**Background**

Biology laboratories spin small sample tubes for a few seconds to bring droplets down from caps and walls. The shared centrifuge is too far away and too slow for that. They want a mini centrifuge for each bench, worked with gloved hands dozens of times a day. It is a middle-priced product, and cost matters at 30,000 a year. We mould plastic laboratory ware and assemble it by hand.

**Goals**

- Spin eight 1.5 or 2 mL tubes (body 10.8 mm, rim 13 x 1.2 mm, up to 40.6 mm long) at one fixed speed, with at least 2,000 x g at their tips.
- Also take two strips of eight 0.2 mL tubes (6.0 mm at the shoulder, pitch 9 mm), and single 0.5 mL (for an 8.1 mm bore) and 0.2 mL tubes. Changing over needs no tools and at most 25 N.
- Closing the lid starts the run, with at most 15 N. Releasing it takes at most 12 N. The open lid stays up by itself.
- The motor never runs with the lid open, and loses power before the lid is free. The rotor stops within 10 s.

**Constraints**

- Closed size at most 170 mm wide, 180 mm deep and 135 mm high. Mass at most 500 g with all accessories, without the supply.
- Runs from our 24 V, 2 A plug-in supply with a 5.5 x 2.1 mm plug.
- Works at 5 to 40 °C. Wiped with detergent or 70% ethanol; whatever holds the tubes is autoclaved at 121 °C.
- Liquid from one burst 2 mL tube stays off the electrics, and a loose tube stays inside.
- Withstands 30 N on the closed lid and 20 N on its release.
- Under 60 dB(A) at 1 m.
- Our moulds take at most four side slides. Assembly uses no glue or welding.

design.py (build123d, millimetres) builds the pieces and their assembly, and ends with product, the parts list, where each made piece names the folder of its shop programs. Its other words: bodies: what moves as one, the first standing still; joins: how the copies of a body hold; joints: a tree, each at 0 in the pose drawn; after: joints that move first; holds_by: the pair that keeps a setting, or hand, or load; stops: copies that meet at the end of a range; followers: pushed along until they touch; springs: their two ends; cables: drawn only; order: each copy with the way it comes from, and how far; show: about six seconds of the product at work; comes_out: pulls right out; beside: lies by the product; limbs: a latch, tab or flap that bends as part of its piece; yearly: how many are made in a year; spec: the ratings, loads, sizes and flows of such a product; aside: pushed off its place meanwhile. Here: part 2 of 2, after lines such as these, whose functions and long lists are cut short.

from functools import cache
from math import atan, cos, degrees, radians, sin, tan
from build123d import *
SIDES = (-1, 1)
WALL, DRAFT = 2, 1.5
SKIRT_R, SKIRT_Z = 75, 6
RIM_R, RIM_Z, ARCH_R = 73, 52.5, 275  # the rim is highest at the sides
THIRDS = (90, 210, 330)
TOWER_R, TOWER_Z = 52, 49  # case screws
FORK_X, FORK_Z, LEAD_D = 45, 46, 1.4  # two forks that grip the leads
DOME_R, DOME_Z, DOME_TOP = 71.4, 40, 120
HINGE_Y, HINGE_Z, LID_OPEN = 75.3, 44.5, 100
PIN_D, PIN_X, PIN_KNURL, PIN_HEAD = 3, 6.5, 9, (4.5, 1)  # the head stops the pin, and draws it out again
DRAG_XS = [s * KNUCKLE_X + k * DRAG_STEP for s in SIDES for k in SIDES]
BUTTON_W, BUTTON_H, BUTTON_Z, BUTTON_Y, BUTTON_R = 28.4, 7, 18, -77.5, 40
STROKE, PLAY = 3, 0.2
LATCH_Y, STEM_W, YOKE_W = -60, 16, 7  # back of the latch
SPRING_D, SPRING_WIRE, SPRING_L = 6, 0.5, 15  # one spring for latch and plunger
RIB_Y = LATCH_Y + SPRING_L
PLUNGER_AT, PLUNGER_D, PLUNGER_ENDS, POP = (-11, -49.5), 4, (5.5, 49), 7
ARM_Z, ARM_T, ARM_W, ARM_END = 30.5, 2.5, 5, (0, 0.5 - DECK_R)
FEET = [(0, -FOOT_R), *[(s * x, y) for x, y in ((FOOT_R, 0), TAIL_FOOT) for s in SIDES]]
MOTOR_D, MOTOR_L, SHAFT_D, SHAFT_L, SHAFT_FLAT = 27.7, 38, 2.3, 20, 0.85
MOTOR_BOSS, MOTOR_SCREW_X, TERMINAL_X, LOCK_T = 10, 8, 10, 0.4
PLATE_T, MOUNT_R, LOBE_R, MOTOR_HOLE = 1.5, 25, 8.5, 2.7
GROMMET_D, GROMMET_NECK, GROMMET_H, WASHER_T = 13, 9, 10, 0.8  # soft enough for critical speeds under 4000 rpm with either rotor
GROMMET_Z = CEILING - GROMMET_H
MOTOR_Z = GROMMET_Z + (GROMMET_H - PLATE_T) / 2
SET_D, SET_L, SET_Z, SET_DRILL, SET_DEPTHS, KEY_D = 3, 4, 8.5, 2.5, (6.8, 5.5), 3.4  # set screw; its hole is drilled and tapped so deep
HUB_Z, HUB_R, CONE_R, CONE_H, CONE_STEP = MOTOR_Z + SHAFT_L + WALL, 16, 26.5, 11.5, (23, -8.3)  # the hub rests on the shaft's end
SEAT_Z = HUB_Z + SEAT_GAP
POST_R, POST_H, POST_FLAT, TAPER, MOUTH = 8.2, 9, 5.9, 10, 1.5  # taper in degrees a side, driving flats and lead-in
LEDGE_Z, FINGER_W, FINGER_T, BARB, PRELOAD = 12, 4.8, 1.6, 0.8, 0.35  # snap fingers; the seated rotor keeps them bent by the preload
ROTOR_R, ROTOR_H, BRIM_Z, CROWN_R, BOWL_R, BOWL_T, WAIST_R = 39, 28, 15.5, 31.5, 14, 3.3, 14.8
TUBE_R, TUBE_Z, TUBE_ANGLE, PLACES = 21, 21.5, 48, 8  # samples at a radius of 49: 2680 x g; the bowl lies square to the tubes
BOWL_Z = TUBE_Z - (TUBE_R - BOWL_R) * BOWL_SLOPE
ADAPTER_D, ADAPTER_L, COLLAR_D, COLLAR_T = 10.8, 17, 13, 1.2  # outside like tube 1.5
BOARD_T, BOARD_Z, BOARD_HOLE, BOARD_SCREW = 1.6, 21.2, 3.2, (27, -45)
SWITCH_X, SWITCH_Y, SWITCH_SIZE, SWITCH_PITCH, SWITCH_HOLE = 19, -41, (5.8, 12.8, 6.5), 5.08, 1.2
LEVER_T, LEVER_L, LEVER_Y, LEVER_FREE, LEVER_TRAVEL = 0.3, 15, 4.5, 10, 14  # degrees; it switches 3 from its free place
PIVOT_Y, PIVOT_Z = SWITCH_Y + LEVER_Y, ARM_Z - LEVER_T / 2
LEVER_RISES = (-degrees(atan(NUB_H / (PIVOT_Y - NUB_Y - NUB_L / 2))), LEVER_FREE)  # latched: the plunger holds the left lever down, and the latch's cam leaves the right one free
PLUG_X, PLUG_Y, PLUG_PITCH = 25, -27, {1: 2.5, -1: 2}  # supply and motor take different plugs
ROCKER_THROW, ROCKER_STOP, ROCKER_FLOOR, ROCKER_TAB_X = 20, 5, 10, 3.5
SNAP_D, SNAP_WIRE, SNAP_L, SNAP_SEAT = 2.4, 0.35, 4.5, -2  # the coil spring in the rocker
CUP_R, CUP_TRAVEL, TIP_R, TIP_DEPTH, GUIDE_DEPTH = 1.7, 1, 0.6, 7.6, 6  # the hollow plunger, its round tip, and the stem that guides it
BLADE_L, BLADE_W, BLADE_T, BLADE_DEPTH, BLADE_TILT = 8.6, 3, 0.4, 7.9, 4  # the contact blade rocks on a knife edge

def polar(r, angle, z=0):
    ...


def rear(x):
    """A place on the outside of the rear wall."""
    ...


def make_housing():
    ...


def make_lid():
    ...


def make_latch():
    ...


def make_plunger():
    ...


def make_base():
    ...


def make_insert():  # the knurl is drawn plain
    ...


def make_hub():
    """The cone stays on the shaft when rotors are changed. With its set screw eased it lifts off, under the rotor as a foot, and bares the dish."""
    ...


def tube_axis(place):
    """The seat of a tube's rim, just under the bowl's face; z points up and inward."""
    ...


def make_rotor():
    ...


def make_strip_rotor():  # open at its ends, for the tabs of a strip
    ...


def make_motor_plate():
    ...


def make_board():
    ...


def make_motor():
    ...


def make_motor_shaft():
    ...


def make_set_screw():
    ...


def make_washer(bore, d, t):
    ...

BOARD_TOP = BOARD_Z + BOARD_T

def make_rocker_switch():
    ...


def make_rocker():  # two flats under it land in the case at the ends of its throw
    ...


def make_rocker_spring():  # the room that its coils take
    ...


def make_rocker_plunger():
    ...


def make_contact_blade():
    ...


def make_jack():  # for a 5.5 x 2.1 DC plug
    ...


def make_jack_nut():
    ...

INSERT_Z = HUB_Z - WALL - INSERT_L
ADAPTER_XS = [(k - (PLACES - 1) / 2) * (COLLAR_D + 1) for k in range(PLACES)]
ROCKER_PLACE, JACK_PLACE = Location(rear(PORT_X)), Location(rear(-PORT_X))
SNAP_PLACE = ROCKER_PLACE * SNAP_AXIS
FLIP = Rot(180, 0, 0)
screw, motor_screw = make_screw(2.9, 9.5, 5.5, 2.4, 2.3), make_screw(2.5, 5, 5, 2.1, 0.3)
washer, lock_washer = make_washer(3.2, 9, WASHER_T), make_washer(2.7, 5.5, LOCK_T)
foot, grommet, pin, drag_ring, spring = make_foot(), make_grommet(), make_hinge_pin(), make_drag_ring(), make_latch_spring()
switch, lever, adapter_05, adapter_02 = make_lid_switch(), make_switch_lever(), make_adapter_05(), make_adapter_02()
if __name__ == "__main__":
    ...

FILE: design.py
    assembly = Compound(children=[
        Pos() * make_housing(),  # Housing
        Pos() * make_base(),  # Base
        *[Pos(at) * foot for at in FEET],  # Foot
        *[Pos(polar(TOWER_R, a, TOWER_Z - WALL)) * FLIP * screw for a in THIRDS],  # Case screw
        Pos() * make_lid(),  # Lid
        *[Plane((s * PIN_X, HINGE_Y, HINGE_Z), z_dir=(s, 0, 0)) * pin for s in SIDES],  # Hinge pin
        *[Pos(x, HINGE_Y, HINGE_Z) * Rot(0, 90, 0) * drag_ring for x in DRAG_XS],  # Drag ring
        Pos() * make_latch(),  # Latch
        Pos(0, LATCH_Y, BUTTON_Z) * Rot(-90, 0, 0) * spring,  # Latch spring
        Pos() * make_plunger(),  # Plunger
        Pos(*PLUNGER_AT, ARM_Z - SPRING_L) * spring,  # Plunger spring
        Pos(0, 0, MOTOR_Z) * make_motor(),  # Motor
        Pos(0, 0, MOTOR_Z) * make_motor_shaft(),  # Motor shaft
        Pos(0, 0, MOTOR_Z) * make_motor_plate(),  # Motor plate
        *[Pos(s * MOTOR_SCREW_X, 0, MOTOR_Z + PLATE_T) * lock_washer for s in SIDES],  # Lock washer
        *[Pos(s * MOTOR_SCREW_X, 0, MOTOR_Z + PLATE_T + LOCK_T) * motor_screw for s in SIDES],  # Motor screw
        *[Pos(polar(MOUNT_R, a, GROMMET_Z)) * grommet for a in THIRDS],  # Grommet
        *[Pos(polar(MOUNT_R, a, GROMMET_Z - WASHER_T)) * washer for a in THIRDS],  # Washer
        *[Pos(polar(MOUNT_R, a, GROMMET_Z - WASHER_T)) * FLIP * screw for a in THIRDS],  # Mount screw
        Pos(0, 0, INSERT_Z) * make_insert(),  # Hub insert
        Pos(0, 0, HUB_Z) * make_hub(),  # Hub
        Pos(SHAFT_FLAT + SET_L, 0, INSERT_Z + SET_Z) * Rot(0, 90, 0) * make_set_screw(),  # Set screw
        Pos(0, 0, SEAT_Z) * make_rotor(),  # Rotor
        Pos(0, 1.6 * SKIRT_R) * Rot(0, 0, 90) * make_strip_rotor(),  # Strip rotor
        *[Pos(x, 2 * SKIRT_R + 2) * adapter_05 for x in ADAPTER_XS],  # Large adapter
        *[Pos(x, 2 * SKIRT_R + 3 + COLLAR_D) * adapter_02 for x in ADAPTER_XS],  # Small adapter
        Pos(0, 0, BOARD_Z) * make_board(),  # Board
        *[Pos(s * BOARD_SCREW[0], BOARD_SCREW[1], BOARD_TOP) * screw for s in SIDES],  # Board screw
        *[Pos(s * SWITCH_X, SWITCH_Y, BOARD_TOP) * switch for s in SIDES],  # Lid switch
        *[Pos(s * SWITCH_X, PIVOT_Y, PIVOT_Z) * Rot(-rise, 0, 0) * lever for s, rise in zip(SIDES, LEVER_RISES)],  # Switch lever
        ROCKER_PLACE * make_rocker_switch(),  # Power switch
        ROCKER_PLACE * make_rocker(),  # Rocker
        SNAP_PLACE * Pos(0, 0, SNAP_SEAT) * make_rocker_spring(),  # Rocker spring
        SNAP_PLACE * make_rocker_plunger(),  # Rocker plunger
        ROCKER_PLACE * Pos(0, 0, -BLADE_DEPTH) * Rot(0, BLADE_TILT, 0) * make_contact_blade(),  # Contact blade
        JACK_PLACE * make_jack(),  # Jack
        JACK_PLACE * Pos(0, 0, -WALL - 0.5) * make_washer(8.4, 16, 0.5),  # Jack washer
        JACK_PLACE * Pos(0, 0, -WALL - 4.5) * make_jack_nut(),  # Jack nut
    ])


def copies(name, count):
    return [f"{name}-{k + 1}" for k in range(count)]


def spot(place, *at):
    return list((place * Pos(*at)).position)


def lead(colour, start, leaves, *on, end, arrives):
    return {"d": LEAD_D, "finish": colour + " plastic", "through": [["frame", start, leaves], *[["frame", p, way] for p, way in on], ["frame", end, arrives]]}


def plug_pin(side, pole):
    return [side * PLUG_X, PLUG_Y + pole * PLUG_PITCH[side] / 2, BOARD_TOP]


def fork_to_plug(side, pole):
    """Out of a fork, through a slack loop that lets the base lie beside the housing, to the board."""
    k = pole + 1
    return [([side * FORK_X, 0, FORK_Z + 2.7 + k * 0.75], [0, -1, 0]), ([side * (FORK_X + k), -12 - k, 30], [0, 0, -1]), ([side * 38, -10 - k, 16 - k], [-side, 0, 0]),
            ([side * (31 - k), -8 - k, 28], [0, 0, 1]), ([side * (PLUG_X + 2 - k), -19, 39 - k], [0, -1, 0])]


TEAL, BLACK = "#009ea0 clear plastic", "black plastic"
MOTOR = "DC motor 385, 24 V 14 W, 7000 rpm, 2.3 x 20 shaft with a flat"
MICROSWITCH = "microswitch SPDT 3 A 30 V, hinge lever 0.4 N, PCB pins"
ROCKER = "rocker switch 6 A, 4.5 N, snap-in for a 19.2 x 12.9 cut-out; its coil spring 3 N/mm, free length 6"
HINGE = [0, HINGE_Y, HINGE_Z]
LID_CROWN = [0, DOME_R * cos(radians(75)), DOME_Z + (DOME_TOP - DOME_Z) * sin(radians(75))]
OPENED = {"button": STROKE, "lid": LID_OPEN}
BARBS, ROTOR_LIFT = ("left barb", "right barb"), 15
TUBE_MOUTH = spot(Pos(0, 0, SEAT_Z) * tube_axis(6), 0, 0, 0)
TERMINAL_Z = MOTOR_Z - MOTOR_L - 4
ADAPTERS = [*copies("Large adapter", PLACES), *copies("Small adapter", PLACES)]
FOOT_COPIES, DRAG_RINGS = copies("Foot", len(FEET)), copies("Drag ring", len(DRAG_XS))

product = {
    "name": "Mini centrifuge, 8 x 1.5/2 mL",
    "yearly": 30000,
    "pieces": {
        "Housing": {"folder": "housing", "material": "ABS", "finish": "#f1efea plastic"},
        "Base": {"folder": "base", "material": "ABS", "finish": BLACK},
        "Foot": {"folder": "foot", "material": "rubber NBR", "finish": "black rubber"},
        "Lid": {"folder": "lid", "material": "PC", "finish": TEAL},
        "Latch": {"folder": "latch", "material": "PC", "finish": TEAL},
        "Hinge pin": {"folder": "hinge_pin", "material": "stainless steel 304", "finish": "stainless steel"},
        "Plunger": {"folder": "plunger", "material": "acetal (POM)", "finish": "#00686a plastic"},
        "Latch spring": {"folder": "latch_spring", "material": "stainless steel 304", "finish": "stainless steel"},  # hard-drawn spring wire
        "Plunger spring": {"folder": "latch_spring", "material": "stainless steel 304", "finish": "stainless steel"},
        "Motor plate": {"folder": "motor_plate", "material": "steel DC01", "finish": "zinc steel"},
        "Hub insert": {"folder": "hub_insert", "material": "brass C360", "finish": "brass"},
        "Hub": {"folder": "hub", "material": "acetal (POM)", "finish": BLACK},
        "Rotor": {"folder": "rotor", "material": "PP-GF30", "finish": BLACK},
        "Strip rotor": {"folder": "strip_rotor", "material": "PP-GF30", "finish": BLACK},
        "Large adapter": {"folder": "adapter_05", "material": "PP", "finish": BLACK},
        "Small adapter": {"folder": "adapter_02", "material": "PP", "finish": BLACK},
        "Board": {"folder": "board", "material": "FR4", "finish": "green plastic"},
        "Motor": {"bought": MOTOR, "material": "steel", "finish": "zinc steel", "grams": 72,
                  "threads": [{"male": False, "d": 2.5, "pitch": 0.45, "from": [s * MOTOR_SCREW_X, 0, 0], "to": [s * MOTOR_SCREW_X, 0, -5]} for s in SIDES]},
        "Motor shaft": {"bought": MOTOR, "material": "steel", "finish": "steel", "grams": 1.8},
        "Lid switch": {"bought": MICROSWITCH, "material": "PBT-GF30", "finish": BLACK, "grams": 0.6},
        "Switch lever": {"bought": MICROSWITCH, "material": "stainless steel 304", "finish": "stainless steel", "grams": 0.1},
        "Power switch": {"bought": ROCKER, "material": "PA6", "finish": BLACK, "grams": 3},
        "Rocker": {"bought": ROCKER, "material": "PA6", "finish": BLACK, "grams": 1},
        "Rocker spring": {"bought": ROCKER, "material": "spring steel", "finish": "steel", "grams": 0.04},
        "Rocker plunger": {"bought": ROCKER, "material": "PA6", "finish": "white plastic", "grams": 0.06},
        "Contact blade": {"bought": ROCKER, "material": "brass C260", "finish": "brass", "grams": 0.09},
        "Grommet": {"bought": "hollow damper grommet 6 x 13 x 11.5, 40 Shore A, 5 N/mm, for a 9 hole in 1.5 sheet", "material": "silicone", "finish": "black rubber", "grams": 0.5},
        "Washer": {"bought": "wide washer 3.2 x 9 x 0.8, ISO 7093", "material": "steel", "finish": "zinc steel", "grams": 0.35},
        "Lock washer": {"bought": "serrated lock washer 2.7 x 5.5 x 0.4, DIN 6798", "material": "steel", "finish": "zinc steel", "grams": 0.04},
        "Drag ring": {"bought": "ORING 2.5x2", "material": "rubber EPDM"},
        "Set screw": {"bought": "ISO4026 M3x4"},
        "Jack": {"bought": "JACK 5.5x2.1"},
        "Jack washer": {"bought": "DIN137 M8"},
        "Jack nut": {"bought": "ISO4035 M8x1"},
        "Case screw": {"bought": "TAPPING 2.9x9.5"},
        "Board screw": {"bought": "TAPPING 2.9x9.5"},
        "Mount screw": {"bought": "TAPPING 2.9x9.5"},
        "Motor screw": {"bought": "ISO7045 M2.5x5"},
    },
    # the motor and its plate float on the grommets, but count as frame
    "bodies": {"frame": ["Housing-1"], "lid": ["Lid-1", *DRAG_RINGS], "latch": ["Latch-1"], "plunger": ["Plunger-1"], "spindle": ["Motor shaft-1", "Hub insert-1", "Hub-1", "Set screw-1"],
               "rotor": ["Rotor-1"], "left lever": ["Switch lever-1"], "right lever": ["Switch lever-2"], "rocker": ["Rocker-1", "Rocker spring-1"],
               "rocker plunger": ["Rocker plunger-1"], "blade": ["Contact blade-1"]},
    "joins": [["Hub-1", "Hub insert-1", "overmould"], ["Power switch-1", "Housing-1", "snap"],
              *[[c, "Housing-1", "press"] for c in copies("Hinge pin", 2)], *[[c, "Board-1", "solder"] for c in copies("Lid switch", 2)],
              *[[c, "Base-1", "snap"] for c in FOOT_COPIES], *[[c, "Motor plate-1", "snap"] for c in copies("Grommet", 3)]],
    "joints": [
        {"name": "button", "type": "slide", "on": "frame", "moves": "latch", "at": [0, LATCH_Y, BUTTON_Z], "axis": [0, 1, 0], "range": [0, STROKE]},
        {"name": "lid", "type": "hinge", "on": "frame", "moves": "lid", "at": HINGE, "axis": [-1, 0, 0], "range": [0, LID_OPEN], "holds_by": ["Latch-1", "Lid-1"]},
        {"name": "plunger", "type": "slide", "on": "frame", "moves": "plunger", "at": [*PLUNGER_AT, ARM_Z], "axis": [0, 0, 1], "range": [0, POP]},
        {"name": "spin", "type": "hinge", "on": "frame", "moves": "spindle", "at": [0, 0, MOTOR_Z], "axis": [0, 0, 1]},
        # both barbs hold the rotor, and the strip rotor in its place; one is named
        {"name": "rotor lift", "type": "slide", "on": "spindle", "moves": "rotor", "at": [0, 0, SEAT_Z], "axis": [0, 0, 1], "range": [0, ROTOR_LIFT], "comes_out": True, "after": OPENED, "holds_by": [BARBS[0], "Rotor-1"]},
        *[{"name": body, "type": "hinge", "on": "frame", "moves": body, "at": [s * SWITCH_X, PIVOT_Y, PIVOT_Z], "axis": [-1, 0, 0], "range": [LEVER_FREE - LEVER_TRAVEL - rise, LEVER_FREE - rise]}
          for s, rise, body in zip(SIDES, LEVER_RISES, ("left lever", "right lever"))],
        {"name": "power", "type": "hinge", "on": "frame", "moves": "rocker", "at": spot(ROCKER_PLACE, 0, 0, 0), "axis": list(rear(0).y_dir), "range": [0, ROCKER_THROW], "holds_by": ["Rocker plunger-1", "Contact blade-1"]},
        {"name": "rocker plunger", "type": "slide", "on": "rocker", "moves": "rocker plunger", "at": spot(SNAP_PLACE, 0, 0, ROCKER_STOP), "axis": list(-Plane(SNAP_PLACE).z_dir), "range": [0, CUP_TRAVEL]},
        {"name": "blade", "type": "hinge", "on": "frame", "moves": "blade", "at": spot(ROCKER_PLACE, 0, 0, -BLADE_DEPTH), "axis": list(-rear(0).y_dir), "range": [0, 2 * BLADE_TILT]},
    ],
    "limbs": [{"name": name, "of": "Hub-1", "box": [[min(s * 3.8, s * 7), -FINGER_W / 2 - 0.3, 0.3], [max(s * 3.8, s * 7), FINGER_W / 2 + 0.3, LEDGE_Z + 4]],
               "at": [s * (POST_FLAT - 0.8), 0, HUB_Z + 0.3], "axis": [0, -s, 0], "range": [0, 3.8]} for s, name in zip(SIDES, BARBS)],
    "stops": [{"joint": "button", "at": 0, "between": ["Latch-1", "Housing-1"]}, {"joint": "button", "at": STROKE, "between": ["Latch-1", "Base-1"]},
              *[{"joint": "lid", "at": at, "between": ["Lid-1", "Housing-1"]} for at in (0, LID_OPEN)], {"joint": "plunger", "at": POP, "between": ["Plunger-1", "Housing-1"]},
              {"joint": "rotor lift", "at": 0, "between": ["Rotor-1", "Hub-1"]}, *[{"joint": "power", "at": at, "between": ["Rocker-1", "Power switch-1"]} for at in (0, ROCKER_THROW)]],
    "followers": [{"joint": "button", "between": ["Latch-1", "Lid-1"], "toward": -1},  # the closing lid's tabs run down the hooks' ramps; only opening needs the button
                  {"joint": "plunger", "between": ["Plunger-1", "Lid-1"], "toward": 1},
                  {"joint": "left lever", "between": ["Switch lever-1", "Plunger-1"], "toward": 1}, {"joint": "right lever", "between": ["Switch lever-2", "Latch-1"], "toward": 1},
                  *[{"joint": name, "between": [name, "Rotor-1"], "toward": -1} for name in BARBS],
                  {"joint": "rocker plunger", "between": ["Rocker plunger-1", "Contact blade-1"], "toward": -1},
                  {"joint": "blade", "between": ["Contact blade-1", "Rocker plunger-1"], "toward": 1}],  # the sprung plunger tips the blade either way; the way that closes it is named
    "springs": [{"copy": "Latch spring-1", "from": ["latch", [0, LATCH_Y, BUTTON_Z]], "to": ["frame", [0, RIB_Y, BUTTON_Z]]},
                {"copy": "Plunger spring-1", "from": ["frame", [*PLUNGER_AT, ARM_Z - SPRING_L]], "to": ["plunger", [*PLUNGER_AT, ARM_Z]]},
                {"copy": "Rocker spring-1", "from": ["rocker", spot(SNAP_PLACE, 0, 0, SNAP_SEAT)], "to": ["rocker plunger", spot(SNAP_PLACE, 0, 0, SNAP_SEAT + SNAP_L)]}],
    "cables": [  # soldered at jack, rocker and motor; the plugs on the board's two headers are left off
        lead("red", spot(JACK_PLACE, 0, 0, -13), [0, -1, 0], ([0, 60, 30], [1, 0, 0]), end=spot(ROCKER_PLACE, -ROCKER_TAB_X, 0, -17), arrives=[0, 1, 0]),
        lead("red", spot(ROCKER_PLACE, ROCKER_TAB_X, 0, -17), [0, -1, 0], ([40, 25, 44], [0.4, -1, 0.6]), *fork_to_plug(1, 1), end=plug_pin(1, 1), arrives=[0, 0, -1]),
        lead("black", spot(JACK_PLACE, 2.5, 0, -13), [0, -1, 0], ([0, 38, 20], [1, 0, 0]), ([38, 22, 41], [0.5, -1, 0.6]), *fork_to_plug(1, -1), end=plug_pin(1, -1), arrives=[0, 0, -1]),
        lead("red", [-TERMINAL_X, 0, TERMINAL_Z + 1], [-1, 0, 0], ([-38, 18, 36], [-0.3, 0, 1]), *fork_to_plug(-1, 1), end=plug_pin(-1, 1), arrives=[0, 0, -1]),
        lead("black", [TERMINAL_X, 1, TERMINAL_Z + 1], [0, 1, 0], ([0, 18, 10], [-1, 0, 0]), ([-41, 15, 34], [-0.3, 0, 1]), *fork_to_plug(-1, -1), end=plug_pin(-1, -1), arrives=[0, 0, -1]),
    ],
    "order": [
        {"put": ["Housing-1"]},
        {"group": "drive", "steps": [{"put": ["Motor plate-1"]}, {"put": copies("Grommet", 3), "from": [0, 0, 1], "travel": 10},
                                     {"put": ["Motor-1", "Motor shaft-1"], "from": [0, 0, -1], "travel": 25},
                                     *[{"put": copies(name, 2), "from": [0, 0, 1], "travel": 15} for name in ("Lock washer", "Motor screw")]]},
        {"put": ["@drive"], "from": [0, 0, -1], "travel": 70},
        {"put": copies("Washer", 3), "from": [0, 0, -1], "travel": 50},
        {"put": copies("Mount screw", 3), "from": [0, 0, -1], "travel": 55},
        {"group": "hub", "steps": [{"put": ["Hub insert-1"]}, {"put": ["Hub-1"], "from": [0, 0, 1], "travel": 20}]},  # moulded round the insert, not pushed on
        {"put": ["@hub"], "from": [0, 0, 1], "travel": 20},
        {"put": ["Set screw-1"], "from": [1, 0, 0], "travel": 30},
        {"put": ["Plunger-1"], "from": [0, 0, -1], "travel": 45},
        {"group": "latch", "steps": [{"put": ["Latch-1"]}, {"put": ["Latch spring-1"], "from": [0, 1, 0], "travel": 30}]},
        {"put": ["@latch"], "path": [[0, 6, 0], [0, 0, -45]]},
        {"put": ["Plunger spring-1"], "from": [0, 0, -1], "travel": 30},
        {"put": ["Power switch-1", "Rocker-1", "Rocker spring-1", "Rocker plunger-1", "Contact blade-1"], "from": list(rear(0).z_dir), "travel": 25},
        {"put": ["Jack-1"], "from": list(rear(0).z_dir), "travel": 20},
        *[{"put": [c], "path": [list(rear(0).z_dir * -13), [0, 0, -30]]} for c in ("Jack washer-1", "Jack nut-1")],
        {"put": ["Rotor-1"], "from": [0, 0, 1], "travel": 20},
        {"group": "cover", "steps": [{"put": ["Lid-1"]}, {"put": DRAG_RINGS, "from": [0, 0, -1], "travel": 12}]},
        {"put": ["@cover"], "from": [0, 0, 1], "travel": 75, "aside": {"Latch-1": [0, STROKE, 0]}},
        *[{"put": [c], "from": [s, 0, 0], "travel": 30} for s, c in zip(SIDES, copies("Hinge pin", 2))],
        {"group": "bottom", "steps": [{"put": ["Base-1"]}, {"put": FOOT_COPIES, "from": [0, 0, -1], "travel": 12},
                                      {"group": "circuit", "steps": [{"put": ["Board-1"]}, *[{"put": [f"Lid switch-{k}", f"Switch lever-{k}"], "from": [0, 0, 1], "travel": 10} for k in (1, 2)]]},
                                      {"put": ["@circuit"], "from": [0, 0, 1], "travel": 40}, {"put": copies("Board screw", 2), "from": [0, 0, 1], "travel": 40}]},
        {"put": ["@bottom"], "from": [0, 0, -1], "travel": 55},
        {"put": copies("Case screw", 3), "from": [0, 0, -1], "travel": 60},
        {"put": ["Strip rotor-1", *ADAPTERS], "from": [0, 0, 1], "travel": 30},
    ],
    "beside": ["Strip rotor-1", *ADAPTERS],
    "show": [{"move": {"button": STROKE}, "seconds": 0.3}, {"move": {"lid": 6}, "seconds": 0.15}, {"move": {"button": 0}, "seconds": 0.2}, {"move": {"lid": LID_OPEN}, "seconds": 1},
             {"move": {"power": ROCKER_THROW}, "seconds": 0.4}, {"move": {"lid": 4}, "seconds": 1}, {"move": {"lid": 1}, "seconds": 0.25}, {"move": {"lid": 0}, "seconds": 0.1},
             {"move": {"spin": 2160}, "seconds": 2.8, "steady": True}],
    "spec": {
        "size": [150, 163, 120], "grams": 425, "volts": 24, "watts": 14, "rpm": 7000, "rcf": 2680,  # depth over button and heels; mass without the plug-in supply
        "mates": [["Rotor-1", "tube 1.5 hole"], ["Rotor-1", "tube 2 hole"], ["Strip rotor-1", "tube 0.2 hole"], ["Strip rotor-1", "pitch 9"],
                  ["Large adapter-1", "tube 0.5 hole"], ["Small adapter-1", "tube 0.2 hole"]],
        "wetted": ["Rotor-1", "Strip rotor-1"], "meets": ["water", "ethanol", "autoclave"], "range_c": [5, 40],  # by spills and cleaning; the sample stays in its tube
        "loads": [{"joint": "button", "newtons": 20}, {"on": "Lid-1", "newtons": 30, "way": [0, 0, -1], "at": LID_CROWN}],
        "acts": [
            {"act": "plug in the supply", "mate": "DC plug 5.5 x 2.1", "from": 9, "to": 0, "grip": "Jack-1", "at": spot(JACK_PLACE, 0, 0, 2), "hold": "Housing-1",
             "by": ["bought jack's contact springs"], "curve": [[9, 0], [6, 8], [4, 5], [0.5, 5], [0, 12]], "source": "usual for a barrel plug"},
            {"act": "press the release button", "joint": "button", "from": 0, "to": STROKE, "grip": "Latch-1", "at": [0, BUTTON_Y, BUTTON_Z], "hold": "Housing-1",
             "by": ["Latch spring-1", ["Latch-1", "Lid-1"]], "curve": [[0, 0], [0.1, 5.8], [1.9, 6.9], [2.1, 5.3], [STROKE, 5.7]], "source": "worked"},
            {"act": "lift the lid by its rim", "joint": "lid", "from": 6, "to": LID_OPEN, "after": {"button": STROKE}, "grip": "Lid-1", "at": polar(DOME_R - 1, -60, RIM_Z - 8), "hold": "Housing-1",
             "by": [[ring, f"Hinge pin-{k // 2 + 1}"] for k, ring in enumerate(DRAG_RINGS)], "curve": [[6, 0.7], [40, 0.5], [63, 0.33], [LID_OPEN, 0.06]], "source": "worked"},
            {"act": "pull the rotor off", "joint": "rotor lift", "from": 0, "to": ROTOR_LIFT, "grip": "Rotor-1", "at": [ROTOR_R, 0, SEAT_Z + BRIM_Z + 0.5], "hold": "Housing-1",
             "by": [[barb, "Rotor-1"] for barb in BARBS], "curve": [[0, 0.3], [0.05, 7], [0.45, 14], [0.9, 2.5], [10.4, 2.2], [10.7, -3], [11.7, 0.3], [ROTOR_LIFT, 0.3]], "source": "worked"},
            {"act": "press the rotor on", "joint": "rotor lift", "from": ROTOR_LIFT, "to": 0, "grip": "Rotor-1", "at": [0, 0, SEAT_Z + BOWL_Z + 1.3], "hold": "Housing-1",
             "by": [[barb, "Rotor-1"] for barb in BARBS], "curve": [[ROTOR_LIFT, -0.3], [11.7, -0.3], [11.2, 4], [11, 5.8], [10.9, 6.6], [10.7, 8], [10.4, 1.6], [0.8, 1.9], [0.45, -6.5], [0.05, -3.5], [0, 2]], "source": "worked"},
            {"act": "put a tube in its hole", "mate": "tube 1.5", "from": 38, "to": 0, "grip": "Rotor-1", "at": TUBE_MOUTH, "hold": "Rotor-1",
             "by": ["tube sliding in its hole"], "curve": [[38, 0], [20, 0.1], [1, 0.3], [0, 2]], "source": "worked"},
            {"act": "lid latch", "joint": "lid", "from": LID_OPEN, "to": 0, "grip": "Lid-1", "at": LID_CROWN, "hold": "Housing-1",
             "by": ["Plunger spring-1", "Latch spring-1", ["Lid-1", "Latch-1"], "bought microswitch levers"],
             "curve": [[LID_OPEN, 0.9], [63, 0.5], [20, 0.1], [2.9, 0], [2.7, 8], [1.6, 11], [1.5, 7.2], [0.25, 10], [0.2, 6.8], [0.05, 7], [0, 12]], "source": "worked"},
            {"act": "rock the power switch", "joint": "power", "from": 0, "to": ROCKER_THROW, "grip": "Rocker-1", "at": spot(ROCKER_PLACE, 7, 0, 4.7), "hold": "Housing-1",
             "by": ["Rocker spring-1", ["Rocker plunger-1", "Contact blade-1"]], "curve": [[0, 0], [0.2, 4.6], [6, 4.7], [11, 0], [14, -2.4], [19.8, -2.5], [ROCKER_THROW, 4]], "source": "worked"},
            {"act": "tube from hole", "mate": "tube 1.5", "from": 0, "to": 38, "grip": "Rotor-1", "at": TUBE_MOUTH, "hold": "Rotor-1",
             "by": ["tube sliding in its hole"], "curve": [[0, 0.5], [2, 0.3], [20, 0.1], [38, 0.03]], "source": "worked"},
        ],
    },
}
